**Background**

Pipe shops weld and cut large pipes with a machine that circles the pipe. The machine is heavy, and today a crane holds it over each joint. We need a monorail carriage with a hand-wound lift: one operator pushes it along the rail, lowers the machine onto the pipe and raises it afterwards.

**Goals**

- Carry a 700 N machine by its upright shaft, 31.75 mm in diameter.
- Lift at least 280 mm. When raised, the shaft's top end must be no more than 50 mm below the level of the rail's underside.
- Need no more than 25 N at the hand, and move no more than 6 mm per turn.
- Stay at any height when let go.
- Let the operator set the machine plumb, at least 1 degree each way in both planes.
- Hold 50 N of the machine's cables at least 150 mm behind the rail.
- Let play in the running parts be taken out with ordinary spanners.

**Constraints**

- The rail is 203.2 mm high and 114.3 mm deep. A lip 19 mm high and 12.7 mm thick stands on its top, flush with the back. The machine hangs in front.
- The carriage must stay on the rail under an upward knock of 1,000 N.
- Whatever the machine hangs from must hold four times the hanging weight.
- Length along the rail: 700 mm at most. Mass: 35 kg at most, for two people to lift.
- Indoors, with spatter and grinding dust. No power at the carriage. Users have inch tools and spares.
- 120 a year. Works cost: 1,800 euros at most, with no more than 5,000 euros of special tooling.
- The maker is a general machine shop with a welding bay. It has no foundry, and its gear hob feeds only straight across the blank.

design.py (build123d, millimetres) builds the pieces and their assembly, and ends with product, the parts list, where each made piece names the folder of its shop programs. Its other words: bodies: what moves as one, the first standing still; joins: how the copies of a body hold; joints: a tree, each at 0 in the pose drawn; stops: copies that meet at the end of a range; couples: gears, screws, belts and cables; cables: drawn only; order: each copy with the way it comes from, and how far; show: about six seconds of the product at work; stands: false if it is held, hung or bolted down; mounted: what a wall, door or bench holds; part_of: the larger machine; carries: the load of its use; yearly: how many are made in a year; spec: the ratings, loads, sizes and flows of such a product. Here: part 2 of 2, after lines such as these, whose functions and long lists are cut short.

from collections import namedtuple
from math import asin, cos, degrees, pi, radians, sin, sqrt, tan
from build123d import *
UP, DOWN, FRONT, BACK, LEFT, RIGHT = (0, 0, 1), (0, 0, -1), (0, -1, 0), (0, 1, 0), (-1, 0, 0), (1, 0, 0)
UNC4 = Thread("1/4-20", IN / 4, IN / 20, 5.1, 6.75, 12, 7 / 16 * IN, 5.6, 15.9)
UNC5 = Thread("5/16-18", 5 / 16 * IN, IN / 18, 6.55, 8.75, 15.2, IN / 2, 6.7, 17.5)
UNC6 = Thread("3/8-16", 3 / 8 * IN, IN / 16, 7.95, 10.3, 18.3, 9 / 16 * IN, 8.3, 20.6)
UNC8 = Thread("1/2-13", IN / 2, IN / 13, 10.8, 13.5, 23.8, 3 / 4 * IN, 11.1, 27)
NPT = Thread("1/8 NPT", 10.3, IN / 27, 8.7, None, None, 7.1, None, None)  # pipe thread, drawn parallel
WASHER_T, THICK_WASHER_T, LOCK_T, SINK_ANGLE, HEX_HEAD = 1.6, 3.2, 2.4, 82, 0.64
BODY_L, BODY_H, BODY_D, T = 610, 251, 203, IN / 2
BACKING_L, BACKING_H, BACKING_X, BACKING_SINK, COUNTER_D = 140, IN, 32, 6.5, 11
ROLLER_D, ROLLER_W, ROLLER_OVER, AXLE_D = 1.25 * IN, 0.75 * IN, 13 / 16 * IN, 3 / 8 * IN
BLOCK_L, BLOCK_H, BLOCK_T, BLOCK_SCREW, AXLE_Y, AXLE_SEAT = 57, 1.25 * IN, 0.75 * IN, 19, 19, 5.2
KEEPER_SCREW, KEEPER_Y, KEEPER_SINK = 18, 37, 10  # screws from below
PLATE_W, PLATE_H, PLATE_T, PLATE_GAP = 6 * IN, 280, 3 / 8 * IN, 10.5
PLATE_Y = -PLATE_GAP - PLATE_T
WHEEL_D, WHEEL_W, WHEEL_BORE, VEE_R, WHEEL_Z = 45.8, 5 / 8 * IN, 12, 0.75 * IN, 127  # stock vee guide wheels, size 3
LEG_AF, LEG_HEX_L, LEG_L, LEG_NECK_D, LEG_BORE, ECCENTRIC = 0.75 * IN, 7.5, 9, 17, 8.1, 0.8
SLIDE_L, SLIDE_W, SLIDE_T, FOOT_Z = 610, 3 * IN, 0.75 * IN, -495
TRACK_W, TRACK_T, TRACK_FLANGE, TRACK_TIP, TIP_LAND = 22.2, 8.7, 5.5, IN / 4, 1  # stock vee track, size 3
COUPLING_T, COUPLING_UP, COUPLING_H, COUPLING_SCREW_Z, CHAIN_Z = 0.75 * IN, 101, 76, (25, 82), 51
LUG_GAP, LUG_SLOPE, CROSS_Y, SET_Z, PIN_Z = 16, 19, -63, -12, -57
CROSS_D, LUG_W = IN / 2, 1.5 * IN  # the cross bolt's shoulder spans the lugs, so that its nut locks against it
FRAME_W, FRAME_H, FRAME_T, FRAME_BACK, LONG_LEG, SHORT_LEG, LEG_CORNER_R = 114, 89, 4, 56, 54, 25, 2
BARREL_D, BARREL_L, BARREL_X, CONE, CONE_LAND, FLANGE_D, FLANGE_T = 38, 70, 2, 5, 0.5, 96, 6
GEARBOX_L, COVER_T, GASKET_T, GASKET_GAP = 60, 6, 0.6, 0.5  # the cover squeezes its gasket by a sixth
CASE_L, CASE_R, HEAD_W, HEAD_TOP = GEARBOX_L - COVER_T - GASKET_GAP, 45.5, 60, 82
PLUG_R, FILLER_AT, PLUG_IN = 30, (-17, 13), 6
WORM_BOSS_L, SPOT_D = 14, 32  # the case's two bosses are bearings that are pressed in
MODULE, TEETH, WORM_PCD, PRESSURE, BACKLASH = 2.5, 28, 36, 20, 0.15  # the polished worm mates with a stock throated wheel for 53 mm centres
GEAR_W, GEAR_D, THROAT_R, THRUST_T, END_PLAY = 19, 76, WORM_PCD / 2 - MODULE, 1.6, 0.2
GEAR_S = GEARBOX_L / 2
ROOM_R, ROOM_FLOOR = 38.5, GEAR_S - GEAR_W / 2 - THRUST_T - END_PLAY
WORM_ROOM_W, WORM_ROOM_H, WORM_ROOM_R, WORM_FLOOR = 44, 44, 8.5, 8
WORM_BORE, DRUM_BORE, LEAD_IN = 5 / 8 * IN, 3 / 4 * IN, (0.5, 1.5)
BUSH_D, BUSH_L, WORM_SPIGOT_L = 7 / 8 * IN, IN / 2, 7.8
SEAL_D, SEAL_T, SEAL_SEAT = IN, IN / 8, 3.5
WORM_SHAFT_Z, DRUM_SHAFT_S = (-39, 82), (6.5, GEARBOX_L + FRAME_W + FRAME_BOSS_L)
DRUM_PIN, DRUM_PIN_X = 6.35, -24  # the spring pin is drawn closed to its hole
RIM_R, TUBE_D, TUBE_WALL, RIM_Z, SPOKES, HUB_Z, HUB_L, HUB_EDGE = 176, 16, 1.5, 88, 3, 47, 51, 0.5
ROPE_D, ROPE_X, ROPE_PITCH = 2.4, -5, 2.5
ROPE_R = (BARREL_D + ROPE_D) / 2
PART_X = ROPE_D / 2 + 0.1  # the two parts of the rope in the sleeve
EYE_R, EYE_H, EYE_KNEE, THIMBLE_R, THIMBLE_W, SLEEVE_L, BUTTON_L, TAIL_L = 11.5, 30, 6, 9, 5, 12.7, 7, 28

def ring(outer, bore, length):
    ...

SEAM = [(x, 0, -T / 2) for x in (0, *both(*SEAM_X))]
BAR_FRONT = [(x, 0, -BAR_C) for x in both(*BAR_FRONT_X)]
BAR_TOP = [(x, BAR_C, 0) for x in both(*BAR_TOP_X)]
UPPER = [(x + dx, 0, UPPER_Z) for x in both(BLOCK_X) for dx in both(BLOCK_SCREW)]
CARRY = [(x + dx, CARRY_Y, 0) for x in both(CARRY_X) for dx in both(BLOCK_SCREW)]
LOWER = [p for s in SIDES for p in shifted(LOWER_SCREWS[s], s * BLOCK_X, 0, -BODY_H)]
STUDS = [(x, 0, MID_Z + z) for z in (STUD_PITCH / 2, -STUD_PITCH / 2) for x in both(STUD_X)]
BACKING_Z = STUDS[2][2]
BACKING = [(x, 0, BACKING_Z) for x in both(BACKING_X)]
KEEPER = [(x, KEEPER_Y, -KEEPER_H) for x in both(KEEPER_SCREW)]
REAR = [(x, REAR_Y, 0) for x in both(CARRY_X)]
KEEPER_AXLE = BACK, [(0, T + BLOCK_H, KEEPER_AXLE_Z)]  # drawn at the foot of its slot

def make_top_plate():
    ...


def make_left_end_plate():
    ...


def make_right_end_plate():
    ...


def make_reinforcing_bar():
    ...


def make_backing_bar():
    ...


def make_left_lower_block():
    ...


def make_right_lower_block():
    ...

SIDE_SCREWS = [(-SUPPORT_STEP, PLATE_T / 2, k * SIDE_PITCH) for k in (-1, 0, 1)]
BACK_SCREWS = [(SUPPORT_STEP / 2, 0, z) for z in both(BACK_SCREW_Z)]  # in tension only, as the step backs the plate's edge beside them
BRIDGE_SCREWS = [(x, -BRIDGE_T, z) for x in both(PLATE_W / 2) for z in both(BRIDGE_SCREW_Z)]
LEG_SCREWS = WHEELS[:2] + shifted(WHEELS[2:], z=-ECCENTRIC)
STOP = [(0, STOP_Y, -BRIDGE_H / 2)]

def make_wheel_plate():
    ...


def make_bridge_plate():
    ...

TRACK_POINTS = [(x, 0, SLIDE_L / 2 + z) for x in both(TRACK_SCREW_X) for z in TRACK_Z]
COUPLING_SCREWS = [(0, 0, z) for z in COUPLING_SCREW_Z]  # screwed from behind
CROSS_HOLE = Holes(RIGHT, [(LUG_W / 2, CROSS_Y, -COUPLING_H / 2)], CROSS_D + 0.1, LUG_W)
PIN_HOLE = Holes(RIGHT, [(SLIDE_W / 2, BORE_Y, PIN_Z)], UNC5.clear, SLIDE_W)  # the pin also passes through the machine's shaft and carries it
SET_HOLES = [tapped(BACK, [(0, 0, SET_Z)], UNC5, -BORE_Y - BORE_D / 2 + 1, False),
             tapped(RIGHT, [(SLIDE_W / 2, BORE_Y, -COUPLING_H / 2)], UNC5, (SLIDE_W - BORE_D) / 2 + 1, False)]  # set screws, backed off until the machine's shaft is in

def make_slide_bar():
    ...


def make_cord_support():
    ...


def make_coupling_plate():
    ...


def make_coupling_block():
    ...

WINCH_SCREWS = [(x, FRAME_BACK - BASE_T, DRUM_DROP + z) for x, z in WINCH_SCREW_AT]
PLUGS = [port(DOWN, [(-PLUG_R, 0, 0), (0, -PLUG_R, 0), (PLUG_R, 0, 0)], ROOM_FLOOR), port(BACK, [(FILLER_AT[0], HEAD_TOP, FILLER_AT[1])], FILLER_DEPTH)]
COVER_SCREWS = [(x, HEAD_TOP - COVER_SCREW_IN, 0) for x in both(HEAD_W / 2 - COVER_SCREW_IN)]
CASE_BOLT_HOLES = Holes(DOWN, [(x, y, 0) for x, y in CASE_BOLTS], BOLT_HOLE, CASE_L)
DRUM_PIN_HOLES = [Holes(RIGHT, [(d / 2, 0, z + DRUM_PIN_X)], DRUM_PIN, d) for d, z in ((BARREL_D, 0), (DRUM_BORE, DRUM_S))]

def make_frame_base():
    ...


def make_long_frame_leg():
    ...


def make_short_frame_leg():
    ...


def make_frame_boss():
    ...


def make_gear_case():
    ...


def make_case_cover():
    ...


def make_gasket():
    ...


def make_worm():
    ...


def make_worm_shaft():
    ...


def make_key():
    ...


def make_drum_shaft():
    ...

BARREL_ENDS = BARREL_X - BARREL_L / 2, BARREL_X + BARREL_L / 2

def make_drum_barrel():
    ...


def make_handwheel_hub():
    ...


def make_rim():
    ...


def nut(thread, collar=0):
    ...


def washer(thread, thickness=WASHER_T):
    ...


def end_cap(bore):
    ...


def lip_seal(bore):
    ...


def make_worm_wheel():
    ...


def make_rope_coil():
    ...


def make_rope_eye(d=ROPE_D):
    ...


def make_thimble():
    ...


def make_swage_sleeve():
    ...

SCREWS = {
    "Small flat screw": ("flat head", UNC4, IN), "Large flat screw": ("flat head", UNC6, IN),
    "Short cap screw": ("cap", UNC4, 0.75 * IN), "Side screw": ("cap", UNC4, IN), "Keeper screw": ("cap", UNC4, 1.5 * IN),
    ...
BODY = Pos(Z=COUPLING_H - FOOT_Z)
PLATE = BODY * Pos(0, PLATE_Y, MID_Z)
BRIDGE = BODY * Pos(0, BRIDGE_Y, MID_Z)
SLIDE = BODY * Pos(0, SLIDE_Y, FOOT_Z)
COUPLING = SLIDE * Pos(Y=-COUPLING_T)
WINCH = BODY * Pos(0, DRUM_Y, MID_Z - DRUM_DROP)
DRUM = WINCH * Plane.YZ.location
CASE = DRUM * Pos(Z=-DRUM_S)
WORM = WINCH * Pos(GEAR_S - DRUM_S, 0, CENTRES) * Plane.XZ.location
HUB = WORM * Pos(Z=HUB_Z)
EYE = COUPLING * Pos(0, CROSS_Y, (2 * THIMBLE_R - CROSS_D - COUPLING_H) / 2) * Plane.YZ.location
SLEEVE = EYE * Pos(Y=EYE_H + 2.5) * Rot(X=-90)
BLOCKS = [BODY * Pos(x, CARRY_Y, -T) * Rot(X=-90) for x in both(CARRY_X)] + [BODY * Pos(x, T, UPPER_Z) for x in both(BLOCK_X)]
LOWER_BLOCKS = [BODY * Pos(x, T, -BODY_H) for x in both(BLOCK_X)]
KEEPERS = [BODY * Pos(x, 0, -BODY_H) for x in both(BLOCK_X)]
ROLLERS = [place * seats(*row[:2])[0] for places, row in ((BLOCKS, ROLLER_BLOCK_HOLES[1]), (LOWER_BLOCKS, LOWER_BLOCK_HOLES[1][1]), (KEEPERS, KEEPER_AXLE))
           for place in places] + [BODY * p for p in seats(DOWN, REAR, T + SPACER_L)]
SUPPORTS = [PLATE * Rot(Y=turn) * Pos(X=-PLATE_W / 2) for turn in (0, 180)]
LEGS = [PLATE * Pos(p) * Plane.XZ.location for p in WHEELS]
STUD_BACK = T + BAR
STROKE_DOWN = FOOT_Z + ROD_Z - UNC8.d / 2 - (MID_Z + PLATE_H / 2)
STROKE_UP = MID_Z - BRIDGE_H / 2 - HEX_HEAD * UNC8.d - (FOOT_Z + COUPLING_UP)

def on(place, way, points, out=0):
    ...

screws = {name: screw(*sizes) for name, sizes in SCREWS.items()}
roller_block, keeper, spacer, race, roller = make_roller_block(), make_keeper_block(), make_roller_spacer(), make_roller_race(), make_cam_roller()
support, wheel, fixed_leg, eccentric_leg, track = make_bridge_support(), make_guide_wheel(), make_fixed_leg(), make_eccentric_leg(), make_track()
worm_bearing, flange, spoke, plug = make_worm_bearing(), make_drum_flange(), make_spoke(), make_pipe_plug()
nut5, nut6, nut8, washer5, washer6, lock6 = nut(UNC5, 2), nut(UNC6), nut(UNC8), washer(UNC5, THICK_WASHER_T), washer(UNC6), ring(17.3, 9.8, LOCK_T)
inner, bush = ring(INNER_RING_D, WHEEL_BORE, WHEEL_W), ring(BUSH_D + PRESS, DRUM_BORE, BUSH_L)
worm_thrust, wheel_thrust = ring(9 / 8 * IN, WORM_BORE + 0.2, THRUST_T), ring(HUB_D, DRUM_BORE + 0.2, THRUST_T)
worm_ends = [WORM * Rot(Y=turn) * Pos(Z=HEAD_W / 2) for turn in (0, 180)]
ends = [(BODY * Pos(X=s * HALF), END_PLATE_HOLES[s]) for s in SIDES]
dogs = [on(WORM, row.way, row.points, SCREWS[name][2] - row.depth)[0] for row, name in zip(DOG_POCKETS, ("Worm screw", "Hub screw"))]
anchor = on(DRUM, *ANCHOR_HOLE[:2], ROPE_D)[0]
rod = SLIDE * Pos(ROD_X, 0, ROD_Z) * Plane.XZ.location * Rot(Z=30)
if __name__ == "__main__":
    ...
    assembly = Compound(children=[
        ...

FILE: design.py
        BODY * make_top_plate(),  # Top plate
        BODY * make_reinforcing_bar(),  # Reinforcing bar
        ends[0][0] * make_left_end_plate(),  # Left end plate
        ends[1][0] * make_right_end_plate(),  # Right end plate
        BODY * Pos(0, T, BACKING_Z) * make_backing_bar(),  # Backing bar
        *[p * roller_block for p in BLOCKS],  # Roller block

        LOWER_BLOCKS[0] * make_left_lower_block(),  # Left lower block
        LOWER_BLOCKS[1] * make_right_lower_block(),  # Right lower block
        *[p * keeper for p in KEEPERS],  # Keeper block
        *[p * screws["Small flat screw"] for p in on(BODY, FRONT, SEAM)],  # Small flat screw
        *[p * screws["Small flat screw"] for end, holes in ends for p in on(end, *holes[0][:2])],  # Small flat screw
        *[p * screws["Large flat screw"] for p in on(BODY, FRONT, BAR_FRONT + UPPER + LOWER) + on(BODY, UP, BAR_TOP + CARRY)],  # Large flat screw
        *[p * screws["Large flat screw"] for end, holes in ends for p in on(end, *holes[1][:2])],  # Large flat screw
        *[p * screws["Short cap screw"] for p in on(BODY, FRONT, BACKING, -BACKING_SINK)],  # Short cap screw
        *[p * screws["Keeper screw"] for k in KEEPERS for p in on(k, DOWN, KEEPER, -KEEPER_SINK)],  # Keeper screw
        *[p * race for p in ROLLERS],  # Roller race
        *[p * roller for p in ROLLERS],  # Cam roller
        *[p * Pos(Z=ROLLER_OVER) * screws["Roller axle"] for p in ROLLERS[:6]],  # Roller axle
        *[p * Pos(Z=ROLLER_OVER) * screws["Keeper axle"] for p in ROLLERS[6:8]],  # Keeper axle
        *[p * Pos(Z=ROLLER_OVER) * screws["Rear axle"] for p in ROLLERS[8:]],  # Rear axle
        *[p * spacer for p in on(BODY, DOWN, REAR, T)],  # Roller spacer
        *[p * screws["Stud"] for p in on(BODY, BACK, STUDS, STUD_BACK + LOCK_T)],  # Stud
        *[p * washer6 for p in on(BODY, UP, REAR) + on(BODY, BACK, STUDS, -PLATE_GAP)],  # Washer
        *[p * lock6 for p in on(BODY, UP, REAR, WASHER_T) + on(BODY, BACK, STUDS, STUD_BACK) + on(BODY, FRONT, STUDS, -PLATE_Y)],  # Lock washer
        *[p * nut6 for p in on(BODY, UP, REAR, WASHER_T + LOCK_T) + on(BODY, BACK, STUDS, WASHER_T - PLATE_GAP) + on(BODY, FRONT, STUDS, LOCK_T - PLATE_Y)],  # Nut
        PLATE * make_wheel_plate(),  # Wheel plate
        *[p * support for p in SUPPORTS],  # Bridge support
        *[p * screws["Side screw"] for s in SUPPORTS for p in on(s, LEFT, SIDE_SCREWS)],  # Side screw
        *[p * screws["Support screw"] for s in SUPPORTS for p in on(s, BACK, BACK_SCREWS, PLATE_T)],  # Support screw
        BRIDGE * make_bridge_plate(),  # Bridge plate
        *[p * screws["Bridge screw"] for p in on(BRIDGE, FRONT, BRIDGE_SCREWS)],  # Bridge screw
        on(BRIDGE, DOWN, STOP)[0] * screws["Stop screw"],  # Stop screw
        *[p * fixed_leg for p in LEGS[:2]],  # Fixed leg
        *[p * eccentric_leg for p in LEGS[2:]],  # Eccentric leg
        *[p * Pos(Z=LEG_L + WHEEL_W / 2) * wheel for p in LEGS],  # Guide wheel
        *[p * Pos(Z=LEG_L) * inner for p in LEGS],  # Inner ring
        *[p * washer5 for p in on(PLATE, FRONT, LEG_SCREWS, LEG_L + WHEEL_W)],  # Wheel washer
        *[p * screws["Wheel screw"] for p in on(PLATE, FRONT, LEG_SCREWS, LEG_L + WHEEL_W + THICK_WASHER_T)],  # Wheel screw
        SLIDE * make_slide_bar(),  # Slide bar
        *[SLIDE * Pos(0, SLIDE_T, SLIDE_L / 2) * Rot(Y=turn) * Pos(X=SLIDE_W / 2) * track for turn in (180, 0)],  # Track
        *[p * screws["Short cap screw"] for p in on(SLIDE, BACK, TRACK_POINTS, SLIDE_T + TRACK_FLANGE)],  # Short cap screw
        rod * Pos(Z=UNC8.nut + 1) * make_cord_support(),  # Cord support
        *[p * nut8 for p in (rod, rod * Pos(Z=-SLIDE_T) * Rot(X=180))],  # Rod nut
        SLIDE * make_coupling_plate(),  # Coupling plate
        COUPLING * make_coupling_block(),  # Coupling block
        *[p * washer6 for p in on(SLIDE, BACK, COUPLING_SCREWS, SLIDE_T)],  # Washer
        *[p * screws["Coupling screw"] for p in on(SLIDE, BACK, COUPLING_SCREWS, SLIDE_T + WASHER_T)],  # Coupling screw

        *[on(COUPLING, h.way, h.points, 0.75 * IN + 1.5 - h.depth)[0] * screws["Shaft set screw"] for h in SET_HOLES],  # Shaft set screw
        on(COUPLING, *PIN_HOLE[:2])[0] * screws["Shaft pin"],  # Shaft pin
        on(COUPLING, *CROSS_HOLE[:2])[0] * screws["Cross bolt"],  # Cross bolt
        on(COUPLING, LEFT, CROSS_HOLE.points, LUG_W)[0] * nut(UNC6, 3),  # Lock nut
        *[p * washer6 for k in KEEPERS for p in on(k, FRONT, KEEPER_AXLE[1], T + BLOCK_H)],  # Washer
        *[p * nut(UNC6, 3) for k in KEEPERS for p in on(k, FRONT, KEEPER_AXLE[1], T + BLOCK_H + WASHER_T)],  # Lock nut
        EYE * make_rope_eye(),  # Rope eye
        EYE * make_thimble(),  # Thimble
        SLEEVE * make_swage_sleeve(),  # Swage sleeve
        SLEEVE * Pos(-PART_X, 0, SLEEVE_L + 1) * ring(5.5, ROPE_D, BUTTON_L),  # Button sleeve
        WINCH * make_frame_base(),  # Frame base
        DRUM * Pos(Z=-FRAME_W / 2) * make_long_frame_leg(),  # Long frame leg
        DRUM * Pos(Z=FRAME_W / 2 - FRAME_T) * make_short_frame_leg(),  # Short frame leg
        DRUM * Pos(Z=FRAME_W / 2) * make_frame_boss(),  # Frame boss

        *[p * screws["Winch screw"] for p in on(WINCH, FRONT, WINCH_SCREWS)],  # Winch screw
        CASE * make_gear_case(),  # Gear case
        CASE * Pos(Z=CASE_L - (GASKET_T - GASKET_GAP) / 2) * make_gasket(),  # Gasket
        CASE * Pos(Z=CASE_L + GASKET_GAP) * make_case_cover(),  # Case cover
        *[p * screws["Cover screw"] for p in on(CASE, UP, COVER_SCREWS, GEARBOX_L)],  # Cover screw
        *[p * screws["Case bolt"] for p in on(CASE, *CASE_BOLT_HOLES[:2])],  # Case bolt
        *[p * nut5 for p in on(CASE, UP, CASE_BOLT_HOLES.points, GEARBOX_L + FRAME_T)],  # Case nut
        on(COUPLING, LEFT, PIN_HOLE.points, SLIDE_W)[0] * nut5,  # Case nut
        *[p * plug for row in PLUGS for p in on(CASE, *row[:2])],  # Pipe plug
        *[CASE * Pos(Z=s) * bush for s in (ROOM_FLOOR - BUSH_L, GEARBOX_L - ROOM_FLOOR, DRUM_SHAFT_S[1] - BUSH_L)],  # Bush
        CASE * Pos(Z=0.5) * Rot(X=180) * end_cap(DRUM_BORE),  # Case plug
        CASE * Pos(Z=GEARBOX_L - SEAL_SEAT + SEAL_T) * lip_seal(DRUM_BORE),  # Drum seal
        *[p * worm_bearing for p in worm_ends],  # Worm bearing
        worm_ends[0] * Pos(Z=WORM_BOSS_L - SEAL_SEAT + SEAL_T) * lip_seal(WORM_BORE),  # Worm seal
        worm_ends[1] * Pos(Z=WORM_BOSS_L - SEAL_SEAT + SEAL_T) * end_cap(SEAL_D),  # Bearing plug
        *[p * Pos(Z=(WORM_ROOM_W - HEAD_W) / 2 - THRUST_T) * worm_thrust for p in worm_ends],  # Worm washer
        WORM * make_worm(),  # Worm
        WORM * make_worm_shaft(),  # Worm shaft
        dogs[0] * screws["Worm screw"],  # Worm screw
        CASE * Pos(Z=GEAR_S) * make_worm_wheel(),  # Worm wheel
        *[CASE * Pos(Z=s) * wheel_thrust for s in (ROOM_FLOOR, GEARBOX_L - ROOM_FLOOR - THRUST_T)],  # Thrust washer
        CASE * make_drum_shaft(),  # Drum shaft
        CASE * Pos(Z=GEAR_S) * make_key(),  # Key
        DRUM * make_drum_barrel(),  # Drum barrel
        *[DRUM * Pos(Z=z) * flange for z in (BARREL_ENDS[0] - FLANGE_T, BARREL_ENDS[1])],  # Drum flange
        on(DRUM, *DRUM_PIN_HOLES[0][:2], -(BARREL_D + 1.375 * IN) / 2)[0] * ring(DRUM_PIN, 3.8, 1.375 * IN),  # Drum pin
        DRUM * Pos(Z=ROPE_X) * make_rope_coil(),  # Rope coil
        anchor * washer(UNC4),  # Anchor washer
        anchor * Pos(Z=WASHER_T) * screws["Anchor screw"],  # Anchor screw
        HUB * make_handwheel_hub(),  # Handwheel hub
        *[WORM * Pos(Z=RIM_Z) * Rot(Z=k * 360 / SPOKES) * spoke for k in range(SPOKES)],  # Spoke
        WORM * Pos(Z=RIM_Z) * make_rim(),  # Rim
        dogs[1] * screws["Hub screw"],  # Hub screw
    ])


def ids(name, last=1, first=1):
    return [f"{name}-{k}" for k in range(first, last + 1)]


def one(*names):
    return [name if name[-1].isdigit() else f"{name}-1" for name in names]


def made(material, finish, *names):
    return {name: {"folder": name.lower().replace(" ", "_"), "material": material, "finish": finish} for name in names}


def bought(name, finish="zinc steel", material="steel", **more):
    return {"bought": name, "finish": finish, "material": material, **more}


def threaded(name, thread, start, end, finish="zinc steel"):
    return bought(name, finish, threads=[{"male": end < 0, "d": thread.d, "pitch": thread.pitch, "from": [0, 0, start], "to": [0, 0, end]}])


def screw_entry(kind, thread, length, shoulder=None, dog=None):
    size = f"{shoulder[0] / IN:g} x {shoulder[1] / IN:g} in, {thread.name} UNC" if shoulder else f"{thread.name} UNC x {length / IN:g} in"
    start, end = -shoulder[1] if shoulder else -0.55 * thread.d * (kind == "flat head"), dog[1] - length if dog else -length
    return threaded(f"{'dog-point ' * bool(dog)}{kind} screw {size}", thread, start, end, "zinc steel" if kind == "hex" else "blackened steel")


def put(copies, way=None, travel=None, **more):
    return {"put": copies, **({"from": way, "travel": travel} if way else {}), **more}


def group(name, *steps):
    return {"group": name, "steps": list(steps)}


def hinge(name, place, way=UP, **more):
    axis = (place * Pos(way)).position - place.position
    return {"name": name, "type": "hinge", "on": "carriage", "moves": name, "at": list(place.position), "axis": list(axis), **more}


def rollers(last, first):
    return ids("Roller race", last, first) + ids("Cam roller", last, first)


LOAD = 700  # newtons, the hanging machine; lifting it takes 13 N at the rim
RIM_FORCE = 50  # newtons, the handwheel's rating; as on other hand worm winches, winding ends by feel at the top stop, until the slipping clutch still to be designed is in
LIFT_RATIO = radians(ROPE_R)  # mm of rope for each degree of the drum
product = {
    "name": "Monorail welding carriage with hand winch",
    "yearly": 120,
    "pieces": {
        **made("aluminium 6061-T6", "aluminium", "Front plate", "Top plate", "Left end plate", "Right end plate", "Reinforcing bar", "Backing bar",
               "Roller block", "Left lower block", "Right lower block", "Keeper block", "Wheel plate", "Bridge support", "Bridge plate", "Slide bar",
               "Gear case", "Case cover"),
        **made("free-cutting steel 11SMnPb30", "zinc steel", "Roller spacer", "Fixed leg", "Eccentric leg"),
        **made("alloy steel 42CrMo4", "zinc steel", "Cord support"),
        **made("structural steel S355", "zinc steel", "Frame base", "Long frame leg", "Short frame leg"),
        **made("mild steel S235", "zinc steel", "Frame boss", "Drum barrel", "Drum flange"),
        **made("mild steel S235", "light grey paint", "Coupling plate", "Coupling block", "Handwheel hub", "Spoke", "Rim"),
        **made("steel C45", "steel", "Worm shaft", "Drum shaft"),
        **made("case-hardening steel 16MnCr5", "steel", "Worm"),
        **made("phosphor bronze", "bronze", "Worm bearing"),
        **made("card", "card", "Gasket"),  # oil-proof fibre jointing
        **{name: screw_entry(*sizes) for name, sizes in SCREWS.items()},
        **{name: threaded(f"{kind} nut {t.name} UNC", t, 0, t.nut) for name, kind, t in
           (("Nut", "hex", UNC6), ("Lock nut", "nylon-insert", UNC6), ("Rod nut", "hex", UNC8), ("Case nut", "nylon-insert", UNC5))},
        "Pipe plug": threaded("square-head pipe plug 1/8 NPT", NPT, 0, -PLUG_IN),
        "Washer": bought("flat washer 3/8 in"), "Wheel washer": bought("hardened washer 5/16 x 11/16 x 1/8 in"), "Anchor washer": bought("flat washer 1/4 in"),
        "Lock washer": bought("split lock washer 3/8 in"),
        **dict.fromkeys(("Roller race", "Cam roller"), bought("sealed yoke cam roller 1-1/4 in", "steel")),
        **dict.fromkeys(("Inner ring", "Guide wheel"), bought("sealed vee guide wheel size 3, 45.8 x 15.9, bore 12", "steel")),
        "Track": bought("hardened vee track size 3, 610 long, drilled", "steel"),
        "Worm wheel": bought("throated worm wheel, module 2.5, 28 teeth, right hand, for 53 mm centres, bore 3/4 in with keyway", "bronze", "phosphor bronze"),
        "Bush": bought("sintered bronze bush 3/4 x 7/8 x 1/2 in", "bronze", "sintered bronze"),
        "Worm washer": bought("bronze thrust washer 5/8 x 1-1/8 x 1/16 in", "bronze", "sintered bronze"),
        "Thrust washer": bought("bronze thrust washer 3/4 x 1-1/4 x 1/16 in", "bronze", "sintered bronze"),
        "Worm seal": bought("shaft seal 5/8 x 1 x 1/8 in", "black rubber", "rubber NBR"),
        "Drum seal": bought("shaft seal 3/4 x 1 x 1/8 in", "black rubber", "rubber NBR"),
        "Case plug": bought("rubber-cased end cap 3/4 in", "grey rubber", "rubber NBR"), "Bearing plug": bought("rubber-cased end cap 1 in", "grey rubber", "rubber NBR"),
        "Key": bought("parallel key 3/16 in square x 17 mm", "steel"),
        "Drum pin": bought("spring pin 1/4 x 1-3/8 in", "blackened steel"),
        **dict.fromkeys(("Rope coil", "Rope eye"), bought("wire rope 3/32 in 7x19")),  # one rope, as coil, eye and the cable between them
        "Thimble": bought("wire rope thimble 1/8 in, standard pattern"),
        "Swage sleeve": bought("oval swage sleeve 3/32 in", "aluminium", "aluminium"), "Button sleeve": bought("stop sleeve 3/32 in", "aluminium", "aluminium")},
    "bodies": {
        "carriage": one("Front plate"),
        "slide": one("Slide bar", "Cord support", "Coupling plate", "Coupling block", "Cross bolt", "Lock nut", "Shaft pin", "Case nut-5")
        + ids("Track", 2) + ids("Short cap screw", 12, 3) + ids("Rod nut", 2) + ids("Washer", 8, 7) + ids("Coupling screw", 2) + ids("Shaft set screw", 2),
        "eye": one("Thimble", "Rope eye", "Swage sleeve", "Button sleeve"),
        "handwheel": one("Worm shaft", "Worm", "Worm screw", "Handwheel hub", "Hub screw", "Rim") + ids("Spoke", SPOKES),
        "drum": one("Drum shaft", "Worm wheel", "Key", "Drum barrel", "Drum pin", "Rope coil", "Anchor washer", "Anchor screw") + ids("Drum flange", 2),
        **{f"wheel {k}": [f"Guide wheel-{k}"] for k in range(1, 5)},
        **{f"roller {k}": [f"Cam roller-{k}"] for k in range(1, 11)}},
    "joins": [
        *[one(a, b) + ["weld"] for a, b in (
            ("Coupling plate", "Coupling block"), ("Frame base", "Long frame leg"), ("Frame base", "Short frame leg"), ("Short frame leg", "Frame boss"))],  # MIG
        *[[flange, "Drum barrel-1", "weld"] for flange in ids("Drum flange", 2)],  # MIG
        *[[spoke, other, "weld"] for spoke in ids("Spoke", SPOKES) for other in one("Handwheel hub", "Rim")],  # TIG
        *[one(a, b) + ["press"] for a, b in (
            ("Bush-1", "Gear case"), ("Bush-2", "Case cover"), ("Bush-3", "Frame boss"), ("Worm bearing-1", "Gear case"), ("Worm bearing-2", "Gear case"),
            ("Case plug", "Gear case"), ("Bearing plug", "Worm bearing-2"), ("Worm seal", "Worm bearing-1"), ("Drum seal", "Case cover"),
            ("Drum pin", "Drum barrel"), ("Drum pin", "Drum shaft"))],
        ["Swage sleeve-1", "Rope eye-1", "crimp"], ["Button sleeve-1", "Rope eye-1", "crimp"], ["Rope coil-1", "Drum barrel-1", "linked"],
        ["Rope eye-1", "Thimble-1", "tie"]],
    # Stud nuts, eccentric legs, rear and keeper axles and the coupling's swing are set with a spanner and clamped; they and the travel along the rail have no joint
    "joints": [
        hinge("handwheel", WORM, range=[-STROKE_DOWN / LIFT_RATIO * TEETH, STROKE_UP / LIFT_RATIO * TEETH], holds_by=one("Worm", "Worm wheel")),
        hinge("drum", DRUM, DOWN),
        {"name": "lift", "type": "slide", "on": "carriage", "moves": "slide", "at": list(SLIDE.position), "axis": UP, "range": [-STROKE_DOWN, STROKE_UP]},
        hinge("eye", COUPLING * Pos(0, CROSS_Y, -COUPLING_H / 2), RIGHT, on="slide", slack=True),
        *[hinge(f"wheel {k + 1}", place) for k, place in enumerate(LEGS)],
        *[hinge(f"roller {k + 1}", place) for k, place in enumerate(ROLLERS)]],
    "stops": [{"joint": "lift", "at": STROKE_UP, "between": one("Coupling plate", "Stop screw")},
              {"joint": "lift", "at": -STROKE_DOWN, "between": one("Cord support", "Wheel plate")}],
    "couples": [
        {"follows": "drum", "drive": "handwheel", "ratio": 1 / TEETH, "between": one("Worm wheel", "Worm")},
        {"follows": "lift", "drive": "drum", "ratio": LIFT_RATIO, "cable": True},
        *[{"follows": f"wheel {k + 1}", "drive": "lift", "friction": True, "between": [f"Guide wheel-{k + 1}", f"Track-{k // 2 + 1}"]} for k in range(4)]],
    "cables": [{"d": ROPE_D, "finish": "zinc steel", "through": [
        ["drum", list((WINCH * Pos(ROPE_X - ROPE_PITCH, 0)).position), RIGHT],
        ["carriage", list((WINCH * Pos(ROPE_X, -ROPE_R)).position), DOWN], ["slide", list((EYE * Pos(PART_X, EYE_H + SLEEVE_L + 3)).position), DOWN]]}],
    "order": [
        put(one("Front plate")), put(one("Reinforcing bar"), BACK, 30), put(ids("Large flat screw", 4), FRONT, 30),
        put(one("Top plate"), UP, 30), put(ids("Large flat screw", 16, 13), UP, 30), put(ids("Small flat screw", 5), FRONT, 30),
        put(one("Left end plate"), LEFT, 30), put(ids("Small flat screw", 12, 6) + one("Large flat screw-21"), LEFT, 30),
        put(one("Right end plate"), RIGHT, 30), put(ids("Small flat screw", 19, 13) + one("Large flat screw-22"), RIGHT, 30),
        *[group(f"roller block {k}", put([block_name]), put(rollers(k, k), way, 30), put([f"Roller axle-{k}"], way, 45)) for k, (block_name, way) in enumerate(
            zip(ids("Roller block", 4) + one("Left lower block", "Right lower block"), (FRONT, FRONT, DOWN, DOWN, UP, UP)), 1)],
        *[group(f"roller block {k + 6}", put([f"Keeper block-{k}"]), put(rollers(k + 6, k + 6), BACK, 30), put([f"Keeper axle-{k}"], BACK, 90),
                put([f"Washer-{k + 8}"], FRONT, 25), put([f"Lock nut-{k + 1}"], FRONT, 25)) for k in (1, 2)],
        put(["@roller block 3", "@roller block 4", "@roller block 5", "@roller block 6"], BACK, 200), put(ids("Large flat screw", 12, 5), FRONT, 30),
        put(["@roller block 1", "@roller block 2"], BACK, 120), put(ids("Large flat screw", 20, 17), UP, 30),
        put(["@roller block 7", "@roller block 8"], DOWN, 40), put(ids("Keeper screw", 4), DOWN, 55),
        put(ids("Roller spacer", 2), DOWN, 30), put(rollers(9, 9), DOWN, 30), put(rollers(10, 10), DOWN, 30), put(ids("Rear axle", 2), DOWN, 70),
        put(ids("Washer", 2), UP, 20), put(ids("Lock washer", 2), UP, 20), put(ids("Nut", 2), UP, 20),
        put(one("Backing bar"), BACK, 200), put(ids("Short cap screw", 2), FRONT, 30),
        put(ids("Lock washer", 6, 3), BACK, 20), put(ids("Stud", 4), BACK, 80), put(ids("Nut", 6, 3), FRONT, 45), put(ids("Washer", 6, 3), FRONT, 40),
        *[group(f"wheel {k}", put([name]), put([f"Inner ring-{k}", f"Guide wheel-{k}"], FRONT, 20))
          for k, name in enumerate(ids("Fixed leg", 2) + ids("Eccentric leg", 2), 1)],
        group("bridge", put(one("Wheel plate")), put(ids("Bridge support", 2), FRONT, 20), put(ids("Support screw", 4), BACK, 30),
              put(ids("Side screw", 3), LEFT, 30), put(ids("Side screw", 6, 4), RIGHT, 30),
              put([f"@wheel {k}" for k in range(1, 5)], FRONT, 30), put(ids("Wheel washer", 4), FRONT, 10), put(ids("Wheel screw", 4), FRONT, 45)),
        put(["@bridge"], FRONT, 45), put(ids("Lock washer", 10, 7), FRONT, 25), put(ids("Nut", 10, 7), FRONT, 25),
        group("slide bar", put(one("Slide bar")), put(ids("Track", 2), BACK, 15), put(ids("Short cap screw", 12, 3), BACK, 25)),
        group("coupling", put(one("Coupling plate")), put(one("Coupling block"), FRONT, 20)),
        put(["@slide bar"], UP, 540), put(["@coupling"], FRONT, 30), put(ids("Washer", 8, 7), BACK, 10), put(ids("Coupling screw", 2), BACK, 40),
        put(one("Shaft set screw"), BACK, 30), put(one("Shaft set screw-2"), RIGHT, 30),
        put(one("Shaft pin"), RIGHT, 95), put(one("Case nut-5"), LEFT, 20),
        group("cord support", put(one("Cord support")), put(one("Rod nut-2"), FRONT, 50)), put(["@cord support"], BACK, 40), put(one("Rod nut"), FRONT, 20),
        put(one("Bridge plate"), FRONT, 20), put(ids("Bridge screw", 4), FRONT, 45), put(one("Stop screw"), DOWN, 25),
        group("winch frame", put(one("Frame base")), put(one("Long frame leg"), LEFT, 10), put(one("Short frame leg"), RIGHT, 10),
              put(one("Frame boss"), RIGHT, 10), put(one("Bush-3"), RIGHT, 20)),
        group("drum", put(one("Drum barrel")), put(one("Drum flange"), LEFT, 30), put(one("Drum flange-2"), RIGHT, 30),
              put(one("Rope coil"), in_place="wound"), put(one("Anchor washer"), DOWN, 45), put(one("Anchor screw"), DOWN, 45)),
        group("gears", put(one("Drum shaft")), put(one("Key"), BACK, 10), put(one("Worm wheel"), LEFT, 40), put(one("Worm"), UP, 15)),
        group("cover", put(one("Case cover")), put(one("Bush-2"), LEFT, 20), put(one("Drum seal"), RIGHT, 10)),
        group("gearbox", put(one("Gear case")), put(one("Bush"), RIGHT, 60), put(one("Case plug"), LEFT, 10),
              put(one("Worm bearing"), FRONT, 25), put(one("Worm bearing-2"), BACK, 25), put(ids("Worm washer", 2), RIGHT, 45),
              put(one("Thrust washer"), RIGHT, 45), put(["@gears"], RIGHT, 55), put(one("Worm shaft"), FRONT, 90), put(one("Worm screw"), RIGHT, 30),
              put(one("Worm seal"), FRONT, 50), put(one("Bearing plug"), BACK, 10), put(one("Thrust washer-2"), RIGHT, 160), put(one("Gasket"), RIGHT, 145),
              put(["@cover"], RIGHT, 160), put(ids("Cover screw", 2), RIGHT, 20), put(ids("Pipe plug", 3), LEFT, 15), put(one("Pipe plug-4"), UP, 15)),
        group("winch", put(["@winch frame"]), put(["@drum"], FRONT, 110), put(["@gearbox"], LEFT, 140), put(one("Case nut-2", "Case nut-4"), UP, 25),
              put(one("Case nut-1", "Case nut-3"), DOWN, 25), put(ids("Case bolt", 4), LEFT, 80), put(one("Drum pin"), FRONT, 45)),
        put(["@winch"], FRONT, 30), put(ids("Winch screw", 2), FRONT, 130),
        group("eye", put(one("Thimble")), put(one("Rope eye"), in_place="threaded"), put(one("Swage sleeve"), UP, 30), put(one("Button sleeve"), UP, 15)),
        put(["@eye"], FRONT, 35), put(one("Cross bolt"), RIGHT, 60), put(one("Lock nut"), LEFT, 20),
        group("handwheel", put(one("Rim")), put(one("Spoke"), LEFT, 12), put(one("Spoke-2"), (0.5, 0, -0.866), 12), put(one("Spoke-3"), (0.5, 0, 0.866), 12),
              put(one("Handwheel hub"), FRONT, 60)),
        put(["@handwheel"], FRONT, 45), put(one("Hub screw"), RIGHT, 20)],
    "show": [{"move": {"handwheel": 160 / LIFT_RATIO * TEETH}, "seconds": 3.5}, {"move": {"handwheel": 0}, "seconds": 3}],
    "carries": [{"on": one("Coupling block"), "newtons": LOAD}],
    "spec": {"size": [635, None, None], "work": [{"drive": "handwheel", "by": "hand", "out": "lift", "travel": STROKE_UP + STROKE_DOWN, "newtons": LOAD}],
             "loads": [{"joint": "handwheel", "newton_metres": RIM_FORCE * RIM_R / 1000}]},
    "stands": False, "part_of": "pipe welding station",
    "mounted": ids("Cam roller", 2),  # these two roll on top of the monorail; the lower front rollers and those behind its lip take the overhang
}
